**Background**
Builders of assembly and handling machines lift, push, clamp and stop small work over short distances. A plain air cylinder lets its tool turn, and a separate guide takes room they don't have. They need a compact guided pneumatic cylinder that carries the tool directly.

**Goals**
- Stroke 40 mm. Lift a centred 6 kg at 0.5 MPa and pull back with at least 65 N.
- Run at up to 500 mm/s. Stop 0.09 J at either end at 1.0 MPa without an outside damper: 6 kg at 170 mm/s, or 0.5 kg at 500 mm/s.
- Carry 24 N across the stroke at the tool face, and a 0.35 N m twist, anywhere in the stroke. Free rotation within ±0.1°.
- Retracted, at most 95 mm long, 75 mm wide and 35 mm high. Mass at most 520 g.
- 20,000 a year.

**Constraints**
- Filtered air at 0.12 to 1.0 MPa from an outside valve; proof pressure 1.5 MPa; -10 to 60 °C, indoors.
- M5 air connections, usable from the top or from one side.
- Position sensing by 4 mm round magnetic switches, sold separately.
- Existing machines fix the mounting patterns: M4 screws from above and M5 from below on 44 x 24 mm; M5 in the rear on 56 x 22 mm; M4 hexagon bolts in slots 38 mm apart underneath.
- Tools bolt on with M5 on 54 x 16 mm. Underside, rear and tool face each take two 3 mm dowels 24 mm apart.
- The maker has general machining, grinding, moulding, pressing and assembly, and buys castings, forgings, profiles, sheet work, coatings, seals and standard hardware.

---

**What the air has to do**

I start with the lift. The load is 6 kg and I allow 0.2 kg for the moving parts, so the piston must hold 6.2 x 9.81 = 61 N before friction. A 12 mm bore gives 113 mm² x 0.5 MPa = 57 N and can't hold it. A 16 mm bore gives 201 mm² and 101 N, which leaves 40 N for friction and acceleration. The return settles the rod. With a 10 mm rod, (201 - 79) x 0.5 = 61 N, short of 65 N. With 8 mm it is (201 - 50) x 0.5 = 75 N.

**Keeping the tool from turning**

One guide rod beside the piston rod would be lighter, but then the piston rod's own play sets the rotation. The collar round that rod has to float, so about 0.09 mm of movement over 23 mm gives 0.2°, twice the limit. I use two guide rods, 23 mm each side of the piston.

Guides under the piston would be narrower. But a 19 mm ring groove, a 13 mm bush and three 2 mm walls stack to 38 mm, over the 35 mm allowed. Side by side, everything fits a body 64 x 30 mm.

The guide rods are 10 mm C45, hard chromed to 9.97 mm, in oil-soaked bronze bushes 30 mm long. With H7 bores the play is 0.03 to 0.045 mm, so rotation is up to 0.0225 / 23 = 0.06° each way. The rod's own tolerance adds a little, but 0.1° would take 0.08 mm of play.

Each rod has one bush, at the tool end. A second at the rear would need longer rods to stay in it at full stroke, and anything over 2 mm longer would stick out through the mounting face when retracted. At 79 mm the rod reaches the far end of its bush when out and stops 2 mm inside the rear face when in.

The side load is worst with the rods out, when the tool face stands 54 mm ahead of the bush. Each rod takes 12 N x 54 mm = 648 N mm, or 7 MPa on its 97 mm³ section modulus. The front of the bush carries 12 x 84 / 30 = 34 N. The twist puts only 0.35 / 0.046 = 8 N on each rod.

**Fitting the stroke into 73 mm**

Each cover is an aluminium turning that sits between a step and a DIN 472 ring. Screwed covers would also hold, but a thread would fix the collar's centre, and I want it to follow the rod. The collar is 17.9 mm in an 18 mm seat and floats on its O-ring.

From the rear face, the head cover ends at 6.5 mm. The piston with its bumpers takes 16, the stroke 40, the collar 8, and the front ring with its edge 2.5. That makes 73 mm.

The plate stops 6 mm from the body, which can trap a finger. A 25 mm gap would make the unit 105 mm long, so the gap is 6 mm and the machine needs a guard. Buyers have yet to say whether they can fit one, so this hazard is open.

**Stopping the load**

Air cushions need length and needle valves, so I use a urethane bumper on each side of the piston. Each stands 1.5 mm above the hub that holds it. I estimate its rate at 570 N/mm. Squeezed by 1.05 mm it stores 0.31 J, which covers the 0.09 J impact plus 201 N x 1.05 mm = 0.21 J of air work. The hub would touch at 855 N, so I size the load path for that. Notches, preload and fatigue in the stud and bolt are still to be worked out before release.

- The piston rod's stud is 3.8 mm at its relief: 855 / 11.3 = 75 MPa.
- The M4 plate bolt sees 855 / 8.8 = 97 MPa.
- The ring groove's shoulder, 29 mm², sees about 30 MPa.

With a bumper against its cover, air would first reach only the 47 mm² outside it. Four radial slots let it reach the middle too.

**The body and its air ways**

Switch grooves, T-slots and lightening grooves all run lengthwise, and 20,000 bodies use about 1.5 km of section a year. That calls for an extrusion in aluminium 6063-T6, sawn to length. Milling from bar would mean cutting every undercut slot. A die casting would need draft in those slots and risks pores in the bore. The extruded voids are bored out, the cylinder is honed to 16.04 mm, and hard anodising brings it to 16 H8.

The middle of the top belongs to the switches and the mounting screws, so the ports stand 19 mm off centre. From there a vertical hole misses the bore. I drill from a shallow vee at 35°, through the foot of each port into the bore, and shut each mouth with a pressed steel ball. The drilling passes 3 mm clear of the bush seat. At 500 mm/s the air in its 2.1 mm bore moves at 0.5 x 201 / 3.46 = 29 m/s.

The side ports join the top ones. The rear side port stands 18.5 mm from the rear face to clear a mounting thread, so a lengthwise drilling with a third ball links it. Plugs close the side ports and can be moved to the top.

**Plate, rods and piston**

The end plate is mild steel S235, 62 x 25 x 7 mm, milled from bright bar and nickel plated. If 855 N at the centre is carried out to tool screws 27 mm away, the moment is 11,500 N mm. On the 17 mm of width left beside the middle hole that is 83 MPa. The three rods stand 2 mm deep in H7 pilots, which set their centres; the bolts only clamp.

The piston rod is stainless 303, turned and ground. The piston is turned in aluminium 6061-T6, 15.8 mm across, so only its seal should touch the bore. It also carries a bought ring magnet for the switches. The seals are bought in nitrile.

**Putting it together**

Balls and bushes are pressed in first, then the head cover goes in from the rear with its ring. The piston, already screwed to its rod, enters from the front. There the bore is relieved to 17 mm round the air drilling, so the seal passes it unsqueezed. The collar follows over the rod, then its ring. The guide rods are bolted to the plate and slid into the bushes until the middle pilot takes the piston rod, which is held by its flats while the last bolt is tightened. The three bolts and the stud get thread locker. Plugs and label come last.

For service, taking off the plate and the front ring lets collar and piston out. There are no cables; the only lines are two air hoses.

**Check against the brief**

- Stroke 40 mm: met.
- Lift 6 kg: met, 101 N against 61 N; the 40 N left is four times what the return can spare for friction. Return 65 N: to be tested; 75 N leaves 10 N for friction.
- 500 mm/s, and 0.09 J at each end: to be tested, because the bumper rate is an estimate. Outside throttles must keep full payload and full speed apart.
- 24 N across and 0.35 N m: met on strength with the rods out, (12 + 8) x 54 / 97 = 11 MPa against about 340 MPa yield in C45; bush wear is to be tested. Play alone lets the tool face move about 0.1 mm off line there. With the rods in, the same tilt takes 0.07 mm of the piston's 0.1 mm clearance at its rear end, and centre errors can take the rest. They must be added up, and the piston turned smaller if they pass 0.03 mm; contact with the bore is to be tested too.
- Rotation ±0.1°: met, ±0.06°.
- Size: met, 86 of 95 mm long retracted, 66.6 of 75 mm wide over the plug heads and label, 30 of 35 mm high.
- Mass 520 g: met, about 230 body + 70 plate + 92 guide rods + 24 piston rod + 44 small parts = 460 g.
- Starting at 0.12 MPa: to be tested; the piston gives 24 N out and 18 N back, and seal friction decides.
- Proof 1.5 MPa: to be tested. The head cover's seat has 1.5 mm of wall beside the rear dowel holes, which sees 1.5 x 9 / 1.5 = 9 MPa. The front side port has only 0.9 mm over the bush seat.
- -10 to 60 °C: to be tested on seals and bumpers.
- Ports, switch grooves, mounting and tool patterns: met, with M5 ports, 4.3 mm grooves, 44 x 24, 56 x 22 and 54 x 16 mm, slots 38 mm and 3 mm dowels 24 mm apart.
- Volume: not shown; the extrusion and the moulded bumper suit 20,000 a year, but the machine hours must be added up.

A few more weak spots need a sum of screw and pressure loads, and smaller grooves, slots or seats where a wall fails. The mounting threads underneath have 0.8 mm toward the T-slots, the rear mounting threads have only about 1 mm of metal toward the outer grooves, the front mounting holes have 0.85 mm toward the collar's seat, and the rear dowel slot has 0.75 mm toward the ring groove. There is no brake, so a raised load sinks when the air is vented or leaks away, and 6 kg can crush a hand. So the instructions, not written yet, must require the machine to keep hands out from under the load until it is lowered or propped. Whether a rod lock is needed too is an open question to the buyer. More than 0.09 J needs an outside shock absorber.

design.py (build123d, millimetres) builds the pieces and their assembly, and ends with product, the parts list, where each made piece names the folder of its shop programs. Its other words: bodies: what moves as one, the first standing still; joins: how the copies of a body hold; joints: a tree, each at 0 in the pose drawn; flexible: thin and springy; stops: copies that meet at the end of a range; order: each copy with the way it comes from, and how far; show: about six seconds of the product at work; stands: false if it is held, hung or bolted down; mounted: what a wall, door or bench holds; carries: the load of its use; yearly: how many are made in a year; spec: the ratings, loads, sizes and flows of such a product; drives: what moves each axis; tools: tool points with their payload.

FILE: design.py
"""Compact guided air cylinder, 16 mm bore, 40 mm stroke, slide bearings."""
import math

from build123d import *


# ---- Main sizes. The body's x runs from its rear face toward the plate; its y and z start on the piston's axis.
BORE = 16
STROKE = 40
BODY_L, BODY_W, BODY_H = 33 + STROKE, 64, 30
TOP, SIDE = BODY_H / 2, BODY_W / 2
GUIDE_Y = 23
PLATE_GAP = 6  # plate to body, rods in; it can trap a finger, so the machine that takes the cylinder guards it
PLATE_W, PLATE_H, PLATE_T, PLATE_EDGE = 62, 25, 7, 0.2
EDGE = 0.3  # broken edges and hole mouths
LEAD = 30  # lead-in for seals and bushes, degrees from the axis
M4, M5 = 4, 5
PITCH = {M4: 0.7, M5: 0.8}
TAP_DRILL = {M4: 3.3, M5: 4.2}
DRILL_POINT = 140
NICKEL, CHROME, ANODISE = 0.008, 0.015, 0.025  # on plate, guide rods and body; pieces are drawn uncoated

# ---- Extruded profile
CORNER_R, LIP_R = 0.8, 0.4
FIELD_Y, FIELD_DROP, FIELD_RAMP = 13.6, 0.7, 1.2  # sunk field round the switch grooves
UNDER_FIELD_Y = 7.5  # the same in the underside
SWITCH_Y, SWITCH_Z, SWITCH_D, SWITCH_NECK = 4.5, 11.9, 4.3, 3.2  # round grooves for 4 mm position switches
NARROW_GROOVE = (9.3, 14.6, 4, (18, 18), 1)  # lightening grooves: from y, to y, depth, lean of each wall, root radius
WIDE_GROOVE = (-26.4, -17.2, 5, (45, 22), 1.5)  # its outer wall leaves 1.4 round a rear mounting thread
VEE_FROM, VEE_TO, VEE_DEPTH = 25.2, 29.5, 0.8  # it leaves 1.1 over a rear mounting thread
POST_H, BULGE_R = 7.2, 9.5  # corner posts, and the wall round each guide bore
SLOT_Y, SLOT_NECK, SLOT_LIP, SLOT_W, SLOT_H = 19, 4.4, 2.5, 7.4, 3.7  # T-slots for M4 hexagon bolts
CORE_BORE, CORE_GUIDE = 15, 11  # the voids as extruded

# ---- Bores
HONED_D = BORE + 0.04  # H8 once it is anodised
SEAT_D = 18  # both covers
RELIEF_D, RELIEF_DEPTH = 17, 13  # the front air drilling opens here, so the piston seal passes it unsqueezed on its way in
RING_EDGE, RING_GROOVE_D, RING_GROOVE_W, RING_T = 1.5, 19, 1.1, 1  # DIN 472 18 x 1
RING_GROOVE_LEAD = 0.25  # wider than a free gasket
COVER_RIM, COLLAR_RIM = 3.5, 6.5
COVER_PLAY = 0.15  # lets the ring spring home at the worst tolerances
REAR_SEAT, FRONT_SEAT = (RING_EDGE + RING_T + rim + COVER_PLAY for rim in (COVER_RIM, COLLAR_RIM))
GUIDE_BORE = 12
BUSH_D, BUSH_L, BUSH_SUNK, BUSH_PRESS = 13, 30, 1, 0.04  # H7 seat for an oil-soaked sintered bush, 10 x 13 x 30
BUSH_CLOSE = 0.02  # pressing a bush in closes its bore by so much

# ---- Mounting faces
MOUNT_Y, MOUNT_FRONT, MOUNT_PITCH = 12, 5, 44
MOUNT_X = (BODY_L - MOUNT_FRONT - MOUNT_PITCH, BODY_L - MOUNT_FRONT)
MOUNT_D, MOUNT_CBORE, MOUNT_CBORE_DEPTH = 4.3, 8, 4.5  # for ISO 4762 M4 from above
MOUNT_EDGE = 0.2  # chamfer on the counterbores' rims
MOUNT_THREAD = 10  # M5 from below
REAR_PATTERN, REAR_THREAD, REAR_DRILL = (56, 22), 12, 13.5  # M5
DOWEL_D, DOWEL_Y = 3, 12  # H7 for ISO 2338 pins
DOWEL_DEPTH, DOWEL_DRILL, DOWEL_SLOT, DOWEL_SLOT_DEPTH = 6, 6.5, 3.5, 3
DOWEL_X = sum(MOUNT_X) / 2

# ---- Air ways. All four ports are M5 x 0.8.
PORT_X, PORT_Y = (8, BODY_L - 11.5), 19
PORT_THREAD, PORT_DRILL = 5.5, 7
SIDE_PORT_X, SIDE_PORT_Z = (18.5, PORT_X[1] - 2), 9.5  # the rear one clears a mounting thread, the front one a ball's seat
SIDE_THREAD, SIDE_DRILL = 6.5, 7.7
SIDE_PASSAGE_D, SIDE_PASSAGE_DEPTH = 3, SIDE - PORT_Y + 1
AIR_D, AIR_SLOPE, AIR_DEPTH = 2.1, 35, 22.5  # from the vee through the foot of a port into the bore
AIR_MOUTH = (VEE_FROM, TOP - 0.5)
AIR_WAY = Vector(0, -math.cos(math.radians(AIR_SLOPE)), -math.sin(math.radians(AIR_SLOPE)))
LINK_DEPTH = SIDE_PORT_X[0]  # from the rear face through the rear top port to its side port
BALL_D, BALL_SUNK, BALL_SEAT, BALL_SEAT_L = 2.3, 2.4, 2.25, 2.9  # pressed down a reamed seat
PLUG_L, PLUG_HEAD_D, PLUG_HEAD_H, PLUG_KEY, PLUG_SOCKET = 4.5, 8, 2, 2.5, 1.5  # M5 blanking plug; it fits top and side ports alike
PLUG_NECK_D, PLUG_NECK_L = 3.9, 1  # the undercut that keeps its sealing ring
PLUG_RING_BORE, PLUG_RING_T = 4.7, 0.5  # it seals on the flat round the port

# ---- Rods and plate
GUIDE_D, GUIDE_PLAY = 10, 0.03  # running play of the chromed rod
GUIDE_L = 79  # stays inside the rear face when the rear bumper gives
GUIDE_LEAD = 1
GUIDE_THREAD, GUIDE_DRILL = 12, 14
ROD_D, ROD_PLAY = 8, 0.03
ROD_SEATS = {-GUIDE_Y: GUIDE_D, 0: ROD_D, GUIDE_Y: GUIDE_D}  # H7 pilots in the plate, on the body's centres within 0.01; plated, each has under 0.015 of play
SPIGOT = 2  # each rod stands so deep in its pilot
ROD_FLATS, ROD_FLAT_L, ROD_LEAD = 6, 3 + SPIGOT, 0.8
ROD_THREAD, ROD_DRILL = 9.5, 11
STUD_L, STUD_RELIEF_D, STUD_RELIEF_L, STUD_CHAMFER = 7.5, 3.8, 1.6, 0.6  # M5 into the piston
TOOL_PATTERN = (54, 16)  # M5 through
PLATE_DOWEL_D = DOWEL_D + 0.02  # H7 once it is plated
GUIDE_BOLT = (M5, 12, 8.5, 3.5, 3, 2.7)  # DIN 7984: thread, length, head, head height, key, socket depth
PLATE_BOLT = (M4, 10, 7, 2.8, 2.5, 2.3)  # DIN 7984
GUIDE_HOLE = (5.5, 9, 3.7)  # clearance hole, counterbore, its depth
ROD_HOLE = (4.3, 8, 3)
BOLT_HOLES = {-GUIDE_Y: GUIDE_HOLE, 0: ROD_HOLE, GUIDE_Y: GUIDE_HOLE}

# ---- Piston, covers and seals
PISTON_D, PISTON_L = BORE - 0.2, 10  # the rod carries it; only its seal touches the bore
HUB_L, HUB_D, HUB_LIP_D, HUB_LIP_L = 1.5, 9.8, 10.6, 0.5  # a bumper snaps behind each lip
PISTON_SPIGOT, PISTON_THREAD, PISTON_DRILL = 1, 9.7, 11
GROOVE_D, LAND, SEAL_GROOVE_W, MAGNET_GROOVE_W = 11.4, 1.4, 2.2, 3.1
SEAL_Z, MAGNET_Z = LAND, 2 * LAND + SEAL_GROOVE_W
SEAL_W, SEAL_CROWN, SEAL_SQUEEZE, SEAL_POCKETS = 1.8, 1.2, 0.4, 12
MAGNET_D, MAGNET_W, MAGNET_SLIT = 15.4, 3, 0.3
BUMPER_D, BUMPER_T, BUMPER_PLAY, BUMPER_SLOTS, BUMPER_SLOT_W = 14, 3, 0.05, 4, 1.5
COVER_D, NOSE_D = SEAT_D - 0.1, 14  # the collar floats on its gasket, and so follows the rod
COVER_NOSE, COLLAR_NOSE = 0.5, 1.5  # the port's air flows round each nose and bumper
GASKET_BORE, GASKET_CORD, GASKET_ROOT, GASKET_GROOVE_W, GASKET_LAND = 16, 1, 16.4, 1.4, 1
CUP_D, CUP_H, CUP_LIP, CUP_GROOVE_W, CUP_WALL = 11.2, 2.3, 0.2, 2.8, 1.2  # rod seal, and its groove in the collar
RING_LUG, RING_BACK, RING_HOLE, RING_GAP = 4.1, 2.2, 2, 4.5

# ---- Type label, left blank
LABEL_X, LABEL_L, LABEL_H, LABEL_T, LABEL_R = 36, 27, 5.5, 0.1, 0.5

# ---- Places along x, rods out
COVER_X = RING_EDGE + RING_T
COLLAR_X = BODY_L - COVER_X
PISTON_X = COVER_X + COVER_RIM + COVER_NOSE + BUMPER_T + STROKE
ROD_X = PISTON_X + PISTON_L + HUB_L - PISTON_SPIGOT
PLATE_X = BODY_L + PLATE_GAP + STROKE
ROD_L = PLATE_X + SPIGOT - ROD_X
BUSH_SEAT = BUSH_SUNK + BUSH_L

BASE = (Align.CENTER, Align.CENTER, Align.MIN)
FRONT, REAR, UP, DOWN, INWARD = (1, 0, 0), (-1, 0, 0), (0, 0, 1), (0, 0, -1), (0, -1, 0)
TAN_LEAD = math.tan(math.radians(LEAD))


def point_length(d):
    """Length of a drill's point."""
    return d / 2 / math.tan(math.radians(DRILL_POINT / 2))


def turned(outline):
    """The solid that an outline of (radius, z) sweeps about z."""
    with BuildPart() as solid:
        with BuildSketch(Plane.XZ):
            Polygon(*outline, align=None)
        revolve(axis=Axis.Z)
    return solid.part


def drilled(d, depth):
    """Outline of a drilled hole, z running into the metal."""
    return [(0, 0), (d / 2, 0), (d / 2, depth), (0, depth + point_length(d))]


def tapped(d, thread, depth):
    """Outline of a blind tapped hole with a countersunk mouth."""
    core = TAP_DRILL[d]
    return [(0, 0), (d / 2 + EDGE, 0), (d / 2, EDGE), (d / 2, thread), (core / 2, thread), (core / 2, depth), (0, depth + point_length(core))]


def bored(d, depth, mouth=EDGE):
    """Outline of a flat-bottomed bore with a chamfered mouth."""
    return [(0, 0), (d / 2 + mouth, 0), (d / 2, mouth), (d / 2, depth), (0, depth)]


def ball_way(depth):
    """Outline of an air drilling with the seat for the ball that shuts it; it starts clear of the metal."""
    return [(0, -BALL_SEAT_L), (BALL_SEAT / 2, -BALL_SEAT_L), (BALL_SEAT / 2, BALL_SEAT_L), (AIR_D / 2, BALL_SEAT_L), *drilled(AIR_D, depth)[2:]]


def facing(way, *points):
    """Places for features whose z runs that way from each point."""
    return Locations(*[Plane(point, z_dir=way).location for point in points])


def corners(pattern):
    return [(a * pattern[0] / 2, b * pattern[1] / 2) for a, b in ((-1, -1), (1, -1), (1, 1), (-1, 1))]


def make_profile():
    """The body's section as extruded: the sketch's x is the body's y, its y the body's z."""
    flat_z, post_z = math.sqrt(BULGE_R**2 - (SIDE - GUIDE_Y) ** 2), TOP - POST_H
    crevice_y = GUIDE_Y + math.sqrt(BULGE_R**2 - post_z**2)
    reliefs = [(-1, 1), (-1, -1), (1, -1)]  # the port side stays flat above the axis
    rounds = {CORNER_R: corners((BODY_W, BODY_H)) + [(a * crevice_y, b * post_z) for a, b in reliefs]}
    with BuildSketch() as profile:
        Rectangle(BODY_W, BODY_H)
        for a, b in reliefs:  # relief between a corner post and the bulge
            with BuildLine():
                Polyline((a * crevice_y, b * post_z), (a * SIDE, b * post_z), (a * SIDE, b * flat_z))
                RadiusArc((a * SIDE, b * flat_z), (a * crevice_y, b * post_z), -a * b * BULGE_R)
            make_face(mode=Mode.SUBTRACT)
        for b, half in ((1, FIELD_Y), (-1, UNDER_FIELD_Y)):  # sunk fields with their switch grooves
            with Locations((0, b * (TOP - FIELD_DROP / 2))):
                Trapezoid(2 * (half + FIELD_RAMP), FIELD_DROP, math.degrees(math.atan(FIELD_DROP / FIELD_RAMP)), rotation=90 + 90 * b, mode=Mode.SUBTRACT)
            with Locations((-SWITCH_Y, b * SWITCH_Z), (SWITCH_Y, b * SWITCH_Z)):
                Circle(SWITCH_D / 2, mode=Mode.SUBTRACT)
                Rectangle(SWITCH_NECK, TOP, align=(Align.CENTER, Align.MIN if b > 0 else Align.MAX), mode=Mode.SUBTRACT)
        for start, end, depth, leans, root in (WIDE_GROOVE, NARROW_GROOVE):
            first, second = (depth * math.tan(math.radians(lean)) for lean in leans)
            floor = [(start + first, TOP - depth), (end - second, TOP - depth)]
            Polygon((start, TOP), *floor, (end, TOP), align=None, mode=Mode.SUBTRACT)
            rounds[root] = floor
        vee_root = (VEE_FROM + VEE_DEPTH * math.tan(math.radians(AIR_SLOPE)), TOP - VEE_DEPTH)
        Polygon((VEE_FROM, TOP), vee_root, (VEE_TO, TOP), align=None, mode=Mode.SUBTRACT)
        with Locations((-SLOT_Y, -TOP), (SLOT_Y, -TOP)):
            Rectangle(SLOT_NECK, 2 * SLOT_LIP, mode=Mode.SUBTRACT)
            with Locations((0, SLOT_LIP + SLOT_H / 2)):
                Rectangle(SLOT_W, SLOT_H, mode=Mode.SUBTRACT)
        rounds[LIP_R] = [(v.X, v.Y) for v in profile.vertices() if all(math.dist((v.X, v.Y), at) > 0.01 for places in rounds.values() for at in places)]
        for radius, places in rounds.items():  # a die leaves no sharp corner
            fillet([v for v in profile.vertices() if any(math.dist((v.X, v.Y), at) < 0.01 for at in places)], radius)
        Circle(CORE_BORE / 2, mode=Mode.SUBTRACT)
        with Locations((-GUIDE_Y, 0), (GUIDE_Y, 0)):
            Circle(CORE_GUIDE / 2, mode=Mode.SUBTRACT)
    return profile.sketch


def cover_seat(depth):
    """Outline of a cover's seat: lead-in, ring groove with a second lead-in for the gasket, and step."""
    seat, groove, wall = SEAT_D / 2, RING_GROOVE_D / 2, RING_EDGE + RING_GROOVE_W
    return [(0, 0), (seat + EDGE, 0), (seat, EDGE / TAN_LEAD), (seat, RING_EDGE), (groove, RING_EDGE), (groove, wall), (seat + RING_GROOVE_LEAD, wall),
            (seat, wall + RING_GROOVE_LEAD / TAN_LEAD), (seat, depth), (0, depth)]


def bore_mouth(d, depth):
    """Outline of a mouth of that diameter and depth, and of the lead-in from it to the cylinder bore."""
    end = depth + (d - BORE) / 2 / TAN_LEAD
    return [(0, 0), (d / 2, 0), (d / 2, depth), (BORE / 2, end), (0, end)]


def make_body():
    mounts = [(x, y) for x in MOUNT_X for y in (-MOUNT_Y, MOUNT_Y)]
    dowel = [(0, 0), (DOWEL_D / 2 + EDGE, 0), (DOWEL_D / 2, EDGE), *drilled(DOWEL_D, DOWEL_DRILL)[2:]]
    section = Plane.YZ * make_profile()
    with BuildPart() as body:
        extrude(section, amount=BODY_L, dir=FRONT)
        # Cylinder bore with a cover seat at each end; the piston comes in from the front, through the relief
        with facing(FRONT, (0, 0, 0)):
            Cylinder(HONED_D / 2, BODY_L, align=BASE, mode=Mode.SUBTRACT)
            add(turned(cover_seat(REAR_SEAT)), mode=Mode.SUBTRACT)
            add(turned(bore_mouth(BORE + 2 * EDGE, REAR_SEAT)), mode=Mode.SUBTRACT)
        with facing(REAR, (BODY_L, 0, 0)):
            add(turned(cover_seat(FRONT_SEAT)), mode=Mode.SUBTRACT)
            add(turned(bore_mouth(RELIEF_D, RELIEF_DEPTH)), mode=Mode.SUBTRACT)
        # Guide bores, each with a bush seat at the front
        with facing(FRONT, (0, -GUIDE_Y, 0), (0, GUIDE_Y, 0)):
            add(turned(bored(GUIDE_BORE, BODY_L)), mode=Mode.SUBTRACT)
        with facing(REAR, (BODY_L, -GUIDE_Y, 0), (BODY_L, GUIDE_Y, 0)):
            add(turned(bored(BUSH_D, BUSH_SEAT)), mode=Mode.SUBTRACT)
        # Mounting holes: counterbored from above, tapped from below, and tapped in the rear face
        with Locations(*[(x, y, TOP) for x, y in mounts]):
            CounterBoreHole(MOUNT_D / 2, MOUNT_CBORE / 2, MOUNT_CBORE_DEPTH, BODY_H)
        for level, half in ((TOP, SIDE), (TOP - FIELD_DROP, FIELD_Y - LIP_R)):  # the counterbores' rims are chamfered, on the top and in the sunk field
            with BuildPart(mode=Mode.SUBTRACT):
                with facing(DOWN, *[(x, y, level) for x, y in mounts]):
                    add(turned(bored(MOUNT_CBORE, FIELD_DROP, MOUNT_EDGE)))
                Box(2 * BODY_L, 2 * half, BODY_H, mode=Mode.INTERSECT)
        with facing(UP, *[(x, y, -TOP) for x, y in mounts]):
            add(turned(bored(M5, MOUNT_THREAD)), mode=Mode.SUBTRACT)
        with facing(FRONT, *[(0, y, z) for y, z in corners(REAR_PATTERN)]):
            add(turned(tapped(M5, REAR_THREAD, REAR_DRILL)), mode=Mode.SUBTRACT)
        # A dowel hole and a dowel slot in the underside and in the rear face
        for x, z, way in ((DOWEL_X, -TOP, UP), (0, 0, FRONT)):
            with facing(way, (x, -DOWEL_Y, z), (x, DOWEL_Y, z)):
                add(turned(dowel), mode=Mode.SUBTRACT)
            with BuildSketch(Plane((x, -DOWEL_Y, z), (0, 1, 0), way)):
                SlotOverall(DOWEL_SLOT, DOWEL_D)
            extrude(amount=DOWEL_SLOT_DEPTH, mode=Mode.SUBTRACT)
        # Top ports, and the slanted drillings that lead from them to the bore
        with facing(DOWN, *[(x, PORT_Y, TOP) for x in PORT_X]):
            add(turned(tapped(M5, PORT_THREAD, PORT_DRILL)), mode=Mode.SUBTRACT)
        with facing(AIR_WAY, *[(x, *AIR_MOUTH) for x in PORT_X]):
            add(turned(ball_way(AIR_DEPTH)), mode=Mode.SUBTRACT)
        # Side ports, and their passages to the top ports
        with facing(INWARD, *[(x, SIDE, SIDE_PORT_Z) for x in SIDE_PORT_X]):
            add(turned(tapped(M5, SIDE_THREAD, SIDE_DRILL)), mode=Mode.SUBTRACT)
            add(turned(drilled(SIDE_PASSAGE_D, SIDE_PASSAGE_DEPTH)), mode=Mode.SUBTRACT)
        with facing(FRONT, (0, PORT_Y, SIDE_PORT_Z)):
            add(turned(ball_way(LINK_DEPTH)), mode=Mode.SUBTRACT)
    return body.part


def make_end_plate():
    """Its rear face lies on z = 0, its width along x."""
    with BuildPart() as plate:
        with BuildSketch() as outline:
            Rectangle(PLATE_W, PLATE_H)
            fillet(outline.vertices(), LIP_R)
        extrude(amount=PLATE_T)
        chamfer(plate.edges().filter_by(Plane.XY), PLATE_EDGE)
        # Tool threads and dowel holes, countersunk on both faces
        for d, places in ((M5, corners(TOOL_PATTERN)), (PLATE_DOWEL_D, [(-DOWEL_Y, 0), (DOWEL_Y, 0)])):
            for z, way in ((0, UP), (PLATE_T, DOWN)):
                with facing(way, *[(x, y, z) for x, y in places]):
                    add(turned(bored(d, PLATE_T)), mode=Mode.SUBTRACT)
        with BuildSketch(Plane.XY.offset(PLATE_T)):
            with Locations((-DOWEL_Y, 0)):
                SlotOverall(DOWEL_SLOT, PLATE_DOWEL_D)
        extrude(amount=-DOWEL_SLOT_DEPTH, mode=Mode.SUBTRACT)
        # A sunk bolt and a pilot for each of the three rods
        for x, (hole, head, depth) in BOLT_HOLES.items():
            with facing(DOWN, (x, 0, PLATE_T)):
                Cylinder(hole / 2, PLATE_T, align=BASE, mode=Mode.SUBTRACT)
                add(turned(bored(head, depth)), mode=Mode.SUBTRACT)
            with Locations((x, 0)):
                add(turned(bored(ROD_SEATS[x], SPIGOT)), mode=Mode.SUBTRACT)
    return plate.part


def make_guide_rod():
    """The free end lies on z = 0."""
    with BuildPart() as rod:
        Cylinder((GUIDE_D - GUIDE_PLAY) / 2 - CHROME, GUIDE_L, align=BASE)
        chamfer(rod.edges().sort_by(Axis.Z)[-1], EDGE)
        chamfer(rod.edges().sort_by(Axis.Z)[0], GUIDE_LEAD * TAN_LEAD, GUIDE_LEAD, reference=rod.faces().sort_by(Axis.Z)[0])
        with facing(DOWN, (0, 0, GUIDE_L)):
            add(turned(tapped(M5, GUIDE_THREAD, GUIDE_DRILL)), mode=Mode.SUBTRACT)
    return rod.part


def make_piston_rod():
    """The shoulder that bears in the piston lies on z = 0."""
    r, stud, relief = (ROD_D - ROD_PLAY) / 2, M5 / 2, STUD_RELIEF_D / 2
    with BuildPart() as rod:
        with BuildSketch(Plane.XZ):
            Polygon((0, -STUD_L), (stud - STUD_CHAMFER, -STUD_L), (stud, STUD_CHAMFER - STUD_L), (stud, -STUD_RELIEF_L), (relief, -STUD_RELIEF_L), (relief, 0),
                    (r - EDGE, 0), (r, EDGE), (r, ROD_L - ROD_LEAD), (r - ROD_LEAD * TAN_LEAD, ROD_L), (0, ROD_L), align=None)
        revolve(axis=Axis.Z)
        with facing(DOWN, (0, 0, ROD_L)):
            add(turned(tapped(M4, ROD_THREAD, ROD_DRILL)), mode=Mode.SUBTRACT)
        with BuildSketch(Plane.XZ):  # spanner flats; their ramps spare the rod seal
            flat, foot = ROD_FLATS / 2, ROD_L - ROD_FLAT_L
            Polygon((flat, foot), (ROD_D / 2, foot - (ROD_D / 2 - flat) / TAN_LEAD), (ROD_D / 2, ROD_L), (flat, ROD_L), align=None)
            mirror(about=Plane.YZ)
        extrude(amount=ROD_D, both=True, mode=Mode.SUBTRACT)
    return rod.part


def ring_groove(root_d, outer_d, z, width):
    """Outline of a groove between two diameters."""
    return [(root_d / 2, z), (outer_d / 2, z), (outer_d / 2, z + width), (root_d / 2, z + width)]


def make_piston():
    """The rear face of its skirt lies on z = 0, the rod comes in from +z."""
    neck, lip = HUB_D / 2, HUB_LIP_D / 2
    hub = [(0, 0), (neck, 0), (neck, HUB_L - HUB_LIP_L), (lip, HUB_L - HUB_LIP_L), (lip, HUB_L - EDGE), (lip - EDGE, HUB_L), (0, HUB_L)]
    with BuildPart() as piston:
        Cylinder(PISTON_D / 2, PISTON_L, align=BASE)
        chamfer(piston.edges().filter_by(GeomType.CIRCLE), EDGE)
        for z, width in ((SEAL_Z, SEAL_GROOVE_W), (MAGNET_Z, MAGNET_GROOVE_W)):
            add(turned(ring_groove(GROOVE_D, BORE, z, width)), mode=Mode.SUBTRACT)
        for z, way in ((0, DOWN), (PISTON_L, UP)):
            with facing(way, (0, 0, z)):
                add(turned(hub))
        # Seat and thread for the rod; the thread is blind, so no air leaks along it
        with facing(DOWN, (0, 0, PISTON_L + HUB_L)):
            add(turned(bored(ROD_D, PISTON_SPIGOT)), mode=Mode.SUBTRACT)
        with facing(DOWN, (0, 0, PISTON_L + HUB_L - PISTON_SPIGOT)):
            add(turned(tapped(M5, PISTON_THREAD - PISTON_SPIGOT, PISTON_DRILL - PISTON_SPIGOT)), mode=Mode.SUBTRACT)
    return piston.part


def gasket_z(rim):
    """Where a cover's gasket groove starts."""
    return rim - GASKET_LAND - GASKET_GROOVE_W


def cover_blank(rim, nose):
    """Rim, gasket groove and nose of either cover; the face that bears on the retaining ring lies on z = 0."""
    with BuildPart() as cover:
        Cylinder(COVER_D / 2, rim, align=BASE)
        chamfer(cover.edges().sort_by(Axis.Z)[-1], EDGE)
        Cylinder(NOSE_D / 2, rim + nose, align=BASE)
        chamfer(cover.edges().sort_by(Axis.Z)[-1], EDGE)
        add(turned(ring_groove(GASKET_ROOT, SEAT_D, gasket_z(rim), GASKET_GROOVE_W)), mode=Mode.SUBTRACT)
    return cover.part


def make_head_cover():
    return cover_blank(COVER_RIM, COVER_NOSE)


def make_collar():
    length = COLLAR_RIM + COLLAR_NOSE
    with BuildPart() as collar:
        add(cover_blank(COLLAR_RIM, COLLAR_NOSE))
        with facing(DOWN, (0, 0, length)):  # this bore guides the piston rod
            add(turned(bored(ROD_D, length)), mode=Mode.SUBTRACT)
        add(turned(ring_groove(ROD_D / 2, CUP_D, CUP_WALL, CUP_GROOVE_W)), mode=Mode.SUBTRACT)
    return collar.part


def make_bumper():
    """The face that lies on the piston is z = 0."""
    flange, clear = HUB_L - HUB_LIP_L - BUMPER_PLAY, HUB_LIP_D / 2 + BUMPER_PLAY
    with BuildPart() as bumper:
        add(turned([(HUB_D / 2, 0), (BUMPER_D / 2, 0), (BUMPER_D / 2, BUMPER_T), (clear, BUMPER_T), (clear, flange), (HUB_D / 2, flange)]))
        with BuildSketch(Plane.XY.offset(HUB_L)):  # air reaches the middle of the piston through these slots
            with PolarLocations(BUMPER_D / 2, BUMPER_SLOTS, 180 / BUMPER_SLOTS):
                Rectangle(BUMPER_D - HUB_D, BUMPER_SLOT_W)
        extrude(amount=BUMPER_T, mode=Mode.SUBTRACT)
    return bumper.part


def make_label():
    with BuildPart() as label:
        with BuildSketch():
            RectangleRounded(LABEL_L, LABEL_H, LABEL_R)
        extrude(amount=LABEL_T)
    return label.part


# ---- Bought pieces
def make_slide_bush():
    """Porous bronze that holds its own oil; drawn at its sizes before it is pressed in on a mandrel, which leaves the bore H7."""
    with BuildPart() as bush:
        with BuildSketch():
            Circle((BUSH_D + BUSH_PRESS) / 2)
            Circle((GUIDE_D + BUSH_CLOSE) / 2, mode=Mode.SUBTRACT)
        extrude(amount=BUSH_L)
        chamfer(bush.edges().filter_by(GeomType.CIRCLE), EDGE)
    return bush.part


def make_piston_seal():
    """Round crown on a square foot, with grease pockets in both flanks; drawn at its free height."""
    foot, crown = GROOVE_D / 2, BORE / 2 + SEAL_SQUEEZE
    shoulder = crown - SEAL_CROWN / 2
    with BuildPart() as seal:
        with BuildSketch(Plane.XZ):
            with Locations((foot, 0)):
                Rectangle(shoulder - foot, SEAL_W, align=(Align.MIN, Align.CENTER))
            with Locations((shoulder, 0)):
                Circle(SEAL_CROWN / 2)
        revolve(axis=Axis.Z)
        with BuildSketch(Plane.XY.offset(SEAL_CROWN / 2), Plane((0, 0, -SEAL_CROWN / 2), (1, 0, 0), DOWN)):
            with PolarLocations(shoulder, SEAL_POCKETS):
                Rectangle(2 * SEAL_CROWN, 2 * SEAL_CROWN)
        extrude(amount=SEAL_W, mode=Mode.SUBTRACT)
    return seal.part


def make_rod_seal():
    """U-section: the heel lies on z = 0, the lips open toward +z and are drawn free."""
    inner, outer = ROD_D / 2, CUP_D / 2
    mid, lip = (inner + outer) / 2, (outer - inner) / 4
    with BuildPart() as seal:
        add(turned([(inner, 0), (outer, 0), (outer, CUP_H / 2), (outer + CUP_LIP, CUP_H), (outer + CUP_LIP - lip, CUP_H), (mid, CUP_H / 2),
                    (inner - CUP_LIP + lip, CUP_H), (inner - CUP_LIP, CUP_H), (inner, CUP_H / 2)]))
    return seal.part


def make_gasket():
    """Drawn at its free size; groove and seat squeeze it by a fifth."""
    with BuildPart() as ring:
        Torus((GASKET_BORE + GASKET_CORD) / 2, GASKET_CORD / 2)
    return ring.part


def make_magnet():
    with BuildPart() as magnet:
        with BuildSketch():
            Circle(MAGNET_D / 2)
            Circle(GROOVE_D / 2, mode=Mode.SUBTRACT)
            Rectangle(MAGNET_SLIT, MAGNET_D, align=(Align.CENTER, Align.MAX), mode=Mode.SUBTRACT)
        extrude(amount=MAGNET_W)
    return magnet.part


def make_retaining_ring():
    """Drawn sprung into its groove."""
    outer = RING_GROOVE_D / 2
    reach, across = outer - RING_LUG + RING_HOLE, RING_GAP / 2 + RING_HOLE
    turn = math.asin(across / reach)
    with BuildPart() as ring:
        with BuildSketch() as flat:
            Circle(outer + RING_BACK)
            with Locations((0, -0.2 * RING_BACK)):
                Circle(outer - 0.8 * RING_BACK, mode=Mode.SUBTRACT)  # it thins toward its lugs
            with Locations(Rot(0, 0, math.degrees(turn))):
                with Locations((-RING_GAP / 4, -outer)):
                    Rectangle(2 * RING_HOLE + RING_GAP / 2, 2 * RING_LUG)
            mirror(about=Plane.YZ)
            Circle(outer, mode=Mode.INTERSECT)
            Rectangle(RING_GAP, 2 * outer, align=(Align.CENTER, Align.MAX), mode=Mode.SUBTRACT)
            fillet(flat.vertices(), 0.2 * RING_BACK)
            with Locations(*[(side * across, -reach * math.cos(turn)) for side in (-1, 1)]):
                Circle(RING_HOLE / 2, mode=Mode.SUBTRACT)  # for the pliers
        extrude(amount=RING_T)
    return ring.part


def make_bolt(d, length, head, height, key, socket):
    with BuildPart() as bolt:
        tip = 0.6 * PITCH[d]
        add(turned([(0, -length), (d / 2 - tip, -length), (d / 2, tip - length), (d / 2, 0), (head / 2, 0), (head / 2, height - EDGE), (head / 2 - EDGE, height), (0, height)]))
        with BuildSketch(Plane.XY.offset(height)):
            RegularPolygon(key / 2, 6, major_radius=False)
        extrude(amount=-socket, mode=Mode.SUBTRACT)
    return bolt.part


def make_guide_bolt():
    return make_bolt(*GUIDE_BOLT)


def make_plate_bolt():
    return make_bolt(*PLATE_BOLT)


def make_port_plug():
    """The underside of its head lies on z = 0."""
    with BuildPart() as plug:
        add(make_bolt(M5, PLUG_L, PLUG_HEAD_D, PLUG_HEAD_H, PLUG_KEY, PLUG_SOCKET))
        add(turned(ring_groove(PLUG_NECK_D, M5, -PLUG_NECK_L, PLUG_NECK_L)), mode=Mode.SUBTRACT)
    return plug.part


def make_plug_ring():
    with BuildPart() as ring:
        with BuildSketch():
            Circle(PLUG_HEAD_D / 2)
            Circle(PLUG_RING_BORE / 2, mode=Mode.SUBTRACT)
        extrude(amount=PLUG_RING_T)
    return ring.part


def make_steel_ball():
    with BuildPart() as ball:
        Sphere(BALL_D / 2)
    return ball.part


def along(x, y=0, z=0, way=1):
    """Places a piece with its z along the rods, y and z from the piston's axis."""
    return Plane((x, y, TOP + z), (0, 1, 0), (way, 0, 0)).location


if __name__ == "__main__":
    bush, guide_rod, guide_bolt, bumper = make_slide_bush(), make_guide_rod(), make_guide_bolt(), make_bumper()
    gasket, ring, plug, plug_ring, ball = make_gasket(), make_retaining_ring(), make_port_plug(), make_plug_ring(), make_steel_ball()
    sides = (-GUIDE_Y, GUIDE_Y)
    assembly = Compound(children=[
        Location((0, 0, TOP)) * make_body(),  # Body-1
        *[along(BODY_L - BUSH_SEAT, y) * bush for y in sides],  # Slide bush
        along(COVER_X) * make_head_cover(),  # Head cover-1
        along(COLLAR_X, way=-1) * make_collar(),  # Collar-1
        along(COVER_X + gasket_z(COVER_RIM) + GASKET_GROOVE_W / 2) * gasket,  # Gasket-1
        along(COLLAR_X - gasket_z(COLLAR_RIM) - GASKET_GROOVE_W / 2) * gasket,  # Gasket-2
        along(COLLAR_X - CUP_WALL, way=-1) * make_rod_seal(),  # Rod seal-1
        along(RING_EDGE) * ring,  # Retaining ring-1
        along(COLLAR_X) * ring,  # Retaining ring-2
        *[Location(Vector(x, *AIR_MOUTH) + AIR_WAY * BALL_SUNK + Vector(0, 0, TOP)) * ball for x in PORT_X],  # Steel ball
        along(BALL_SUNK, PORT_Y, SIDE_PORT_Z) * ball,  # Steel ball-3
        *[Location((x, SIDE + PLUG_RING_T, TOP + SIDE_PORT_Z), (-90, 0, 0)) * plug for x in SIDE_PORT_X],  # Port plug
        *[Location((x, SIDE, TOP + SIDE_PORT_Z), (-90, 0, 0)) * plug_ring for x in SIDE_PORT_X],  # Plug ring
        Location((LABEL_X, -SIDE, TOP), (90, 0, 0)) * make_label(),  # Label-1
        along(PISTON_X) * make_piston(),  # Piston-1
        along(PISTON_X + SEAL_Z + SEAL_GROOVE_W / 2) * make_piston_seal(),  # Piston seal-1
        along(PISTON_X + MAGNET_Z + (MAGNET_GROOVE_W - MAGNET_W) / 2) * make_magnet(),  # Magnet-1
        along(PISTON_X, way=-1) * bumper,  # Bumper-1
        along(PISTON_X + PISTON_L) * bumper,  # Bumper-2
        along(ROD_X) * make_piston_rod(),  # Piston rod-1
        *[along(PLATE_X + SPIGOT - GUIDE_L, y) * guide_rod for y in sides],  # Guide rod
        along(PLATE_X) * make_end_plate(),  # End plate-1
        *[along(PLATE_X + PLATE_T - GUIDE_HOLE[2], y) * guide_bolt for y in sides],  # Guide bolt
        along(PLATE_X + PLATE_T - ROD_HOLE[2]) * make_plate_bolt(),  # Plate bolt-1
    ])


def thread(male, d, start, end):
    return {"male": male, "d": d, "pitch": PITCH[d], "from": [0, 0, start], "to": [0, 0, end]}


def put(*copies, way, travel):
    return {"put": list(copies), "from": list(way), "travel": travel}


RATED_BAR, MOST_BAR, PROOF_BAR = 5, 10, 15
PAYLOAD_KG, SLIDE_KG, TOP_SPEED = 6, 0.2, 500
PISTON_AREA = math.pi * BORE**2 / 4
RATED_PUSH, MOST_PUSH = (round(PISTON_AREA * bar / 10) for bar in (RATED_BAR, MOST_BAR))
# Load and speed are rated together by the energy at the stroke's end; throttles on the exhaust set the speed to suit the load.
IMPACT_JOULES = 0.09
PAYLOAD_SPEED = round(1000 * math.sqrt(2 * IMPACT_JOULES / (PAYLOAD_KG + SLIDE_KG)))  # 170 mm/s with the full payload
TOP_SPEED_KG = round(2 * IMPACT_JOULES / (TOP_SPEED / 1000) ** 2 - SLIDE_KG, 1)  # 0.5 kg at the top speed
BUMPER_RATE = 570  # N/mm in 90 Shore A urethane: the rated impact at 10 bar takes 1.0 of the 1.5 that it stands above the hub
END_KNOCK = round(BUMPER_RATE * (BUMPER_T - HUB_L))  # newtons in the rod with a bumper used up, at 0.34 J and 10 bar
PLUG_UNIT = "blanking plug M5 x 0.8, hexagon socket 2.5, with captive sealing ring, 10 bar"
TOOL_POINT = [PLATE_X + PLATE_T, 0, TOP]

product = {
    "name": "Compact guided pneumatic cylinder, 16 x 40",
    "yearly": 20000,
    "pieces": {
        "Body": {"folder": "body", "material": "aluminium 6063-T6", "finish": "anodised aluminium"},
        "End plate": {"folder": "end_plate", "material": "mild steel S235", "finish": "#9c8f7c nickel"},
        "Guide rod": {"folder": "guide_rod", "material": "steel C45", "finish": "chrome"},
        "Piston rod": {"folder": "piston_rod", "material": "stainless steel 303", "finish": "polished stainless steel", "threads": [thread(True, M5, -STUD_RELIEF_L, -STUD_L)]},
        "Piston": {"folder": "piston", "material": "aluminium 6061-T6", "finish": "aluminium",
                   "threads": [thread(False, M5, PISTON_L + HUB_L - PISTON_SPIGOT, PISTON_L + HUB_L - PISTON_THREAD)]},
        "Collar": {"folder": "collar", "material": "aluminium 6061-T6", "finish": "aluminium"},
        "Head cover": {"folder": "head_cover", "material": "aluminium 6061-T6", "finish": "aluminium"},
        "Bumper": {"folder": "bumper", "material": "TPU", "finish": "#d9c27a plastic"},
        "Label": {"folder": "label", "material": "PET", "finish": "#e8e8e4 plastic"},
        "Slide bush": {"bought": "sintered bronze bush 10 x 13 x 30", "material": "sintered bronze SINT-A50, oil-soaked", "finish": "bronze", "grams": 10.7},
        "Piston seal": {"bought": "pneumatic piston seal 16 x 11.4 x 1.8, double acting, NBR, 10 bar", "material": "rubber NBR", "finish": "black rubber", "grams": 0.2},
        "Rod seal": {"bought": "pneumatic rod seal 8 x 11.2 x 2.3, U-cup, NBR, 10 bar", "material": "rubber NBR", "finish": "black rubber", "grams": 0.1},
        "Gasket": {"bought": "ORING 16x1", "material": "rubber NBR", "finish": "black rubber"},
        "Magnet": {"bought": "flexible ring magnet 15.4 x 11.4 x 3, split, magnetised along", "material": "rubber with ferrite", "finish": "#4a3428 plastic", "grams": 0.9},
        "Retaining ring": {"bought": "bore circlip DIN 472 18 x 1, groove 19 x 1.1", "material": "spring steel", "finish": "blackened spring steel", "grams": 0.74, "flexible": True},
        "Guide bolt": {"bought": "low head socket screw DIN 7984 M5 x 12", "material": "steel", "finish": "nickel", "grams": 3, "threads": [thread(True, M5, 0, -GUIDE_BOLT[1])]},
        "Plate bolt": {"bought": "low head socket screw DIN 7984 M4 x 10", "material": "steel", "finish": "nickel", "grams": 1.7, "threads": [thread(True, M4, 0, -PLATE_BOLT[1])]},
        "Port plug": {"bought": PLUG_UNIT, "material": "steel", "finish": "nickel", "grams": 1.3, "threads": [thread(True, M5, -PLUG_NECK_L, -PLUG_L)]},
        "Plug ring": {"bought": PLUG_UNIT, "material": "PVC", "finish": "#d8d8d0 plastic", "grams": 0.02},
        "Steel ball": {"bought": "BALL 2.3", "material": "steel"},
    },
    "bodies": {
        "body": ["Body-1"],
        "slide": ["End plate-1", "Guide rod-1", "Guide rod-2", "Guide bolt-1", "Guide bolt-2", "Plate bolt-1", "Piston rod-1", "Piston-1", "Piston seal-1", "Magnet-1", "Bumper-1", "Bumper-2"],
    },
    "joins": [
        *[[f"Slide bush-{n}", "Body-1", "press"] for n in (1, 2)],
        *[[f"Steel ball-{n}", "Body-1", "press"] for n in (1, 2, 3)],
        *[[f"Bumper-{n}", "Piston-1", "snap"] for n in (1, 2)],
        ["Label-1", "Body-1", "glue"],
        # Medium thread locker on the three bolts and the piston's stud
        *[[f"Guide bolt-{n}", f"Guide rod-{n}", "glue"] for n in (1, 2)],
        ["Plate bolt-1", "Piston rod-1", "glue"],
        ["Piston rod-1", "Piston-1", "glue"],
    ],
    "joints": [{"name": "stroke", "type": "slide", "on": "body", "moves": "slide", "at": [BODY_L, 0, TOP], "axis": list(FRONT), "range": [-STROKE, 0]}],
    "stops": [
        {"joint": "stroke", "at": 0, "between": ["Bumper-2", "Collar-1"]},
        {"joint": "stroke", "at": -STROKE, "between": ["Bumper-1", "Head cover-1"]},
    ],
    # Supply: air at 1.2 to 10 bar from an outside 5/2 valve. The rear port drives out, the front port back.
    # There is no electric part: position switches for the grooves are sold apart.
    # Rated and peak are the outward forces; the return gives three quarters of each (75 N at 5 bar)
    "drives": [{"joint": "stroke", "by": ["Body-1", "Piston-1"], "rated": RATED_PUSH, "peak": MOST_PUSH, "speed": TOP_SPEED, "kg_at_speed": TOP_SPEED_KG, "brake": False}],
    # The payload is a centred load lifted with the rods upright; lying as drawn, the plate carries 24 N across the rods
    "tools": [{"on": "End plate-1", "at": TOOL_POINT, "payload_kg": PAYLOAD_KG, "speed_at_payload": PAYLOAD_SPEED}],
    "order": [
        {"put": ["Body-1"]},
        put("Steel ball-1", "Steel ball-2", way=-AIR_WAY, travel=15),
        put("Steel ball-3", way=REAR, travel=10),
        put("Slide bush-1", "Slide bush-2", way=FRONT, travel=35),
        {"group": "head", "steps": [{"put": ["Head cover-1"]}, put("Gasket-1", way=FRONT, travel=8)]},
        put("@head", way=REAR, travel=12),
        put("Retaining ring-1", way=REAR, travel=8),
        {"group": "piston", "steps": [
            {"put": ["Piston-1"]},
            put("Magnet-1", way=FRONT, travel=12),
            put("Piston seal-1", way=REAR, travel=10),
            put("Bumper-1", way=REAR, travel=6),
            put("Bumper-2", way=FRONT, travel=6),
            put("Piston rod-1", way=FRONT, travel=12),
        ]},
        put("@piston", way=FRONT, travel=30),  # bore, seals and rod are greased for life
        {"group": "collar", "steps": [{"put": ["Collar-1"]}, put("Rod seal-1", way=FRONT, travel=8), put("Gasket-2", way=REAR, travel=8)]},
        put("@collar", way=FRONT, travel=62),
        put("Retaining ring-2", way=FRONT, travel=52),
        {"group": "guide", "steps": [
            {"put": ["End plate-1"]},
            put("Guide rod-1", "Guide rod-2", way=REAR, travel=6),
            put("Guide bolt-1", "Guide bolt-2", way=FRONT, travel=18),  # soft jaws hold each rod against the torque
        ]},
        put("@guide", way=FRONT, travel=85),  # the rods enter the bushes, then the middle pilot takes the piston rod
        put("Plate bolt-1", way=FRONT, travel=18),
        *[put(f"Port plug-{n}", f"Plug ring-{n}", way=(0, 1, 0), travel=8) for n in (1, 2)],
        put("Label-1", way=INWARD, travel=5),
    ],
    "show": [
        {"move": {"stroke": -STROKE}, "seconds": 1.2},
        {"move": {"stroke": 0}, "seconds": 1.2},
        {"move": {"stroke": -STROKE}, "seconds": 0.8},
        {"move": {"stroke": 0}, "seconds": 0.8},
        {"move": {"stroke": -STROKE}, "seconds": 1},
        {"move": {"stroke": 0}, "seconds": 1},
    ],
    "stands": False,
    "mounted": ["Body-1"],
    "carries": [{"on": ["End plate-1"], "newtons": 24}],
    "spec": {
        "size": [PLATE_X + PLATE_T, BODY_W + PLUG_RING_T + PLUG_HEAD_H, BODY_H],
        "grams": 460,
        "impact_joules": IMPACT_JOULES,
        "mates": [["Body-1", "M5"], ["End plate-1", "M5"]],
        "work": [{"drive": "stroke", "by": "fluid", "out": "stroke", "travel": STROKE, "newtons": round(9.81 * PAYLOAD_KG), "rated": RATED_PUSH}],
        "loads": [
            {"in": "Body-1", "bar": PROOF_BAR},
            *[{"on": "End plate-1", "newtons": END_KNOCK, "way": list(way), "at": TOOL_POINT} for way in (FRONT, REAR)],
        ],
        "flows": [
            {"of": "air", "bar": MOST_BAR, "in": [PORT_X[0], PORT_Y, BODY_H - 1], "out": [PISTON_X / 2, 0, TOP], "bore": 2},
            {"of": "air", "bar": MOST_BAR, "in": [PORT_X[1], PORT_Y, BODY_H - 1], "out": [PISTON_X, 0, TOP + (BORE + ROD_D) / 4], "open": {"stroke": -STROKE}, "bore": 2},
        ],
    },
}
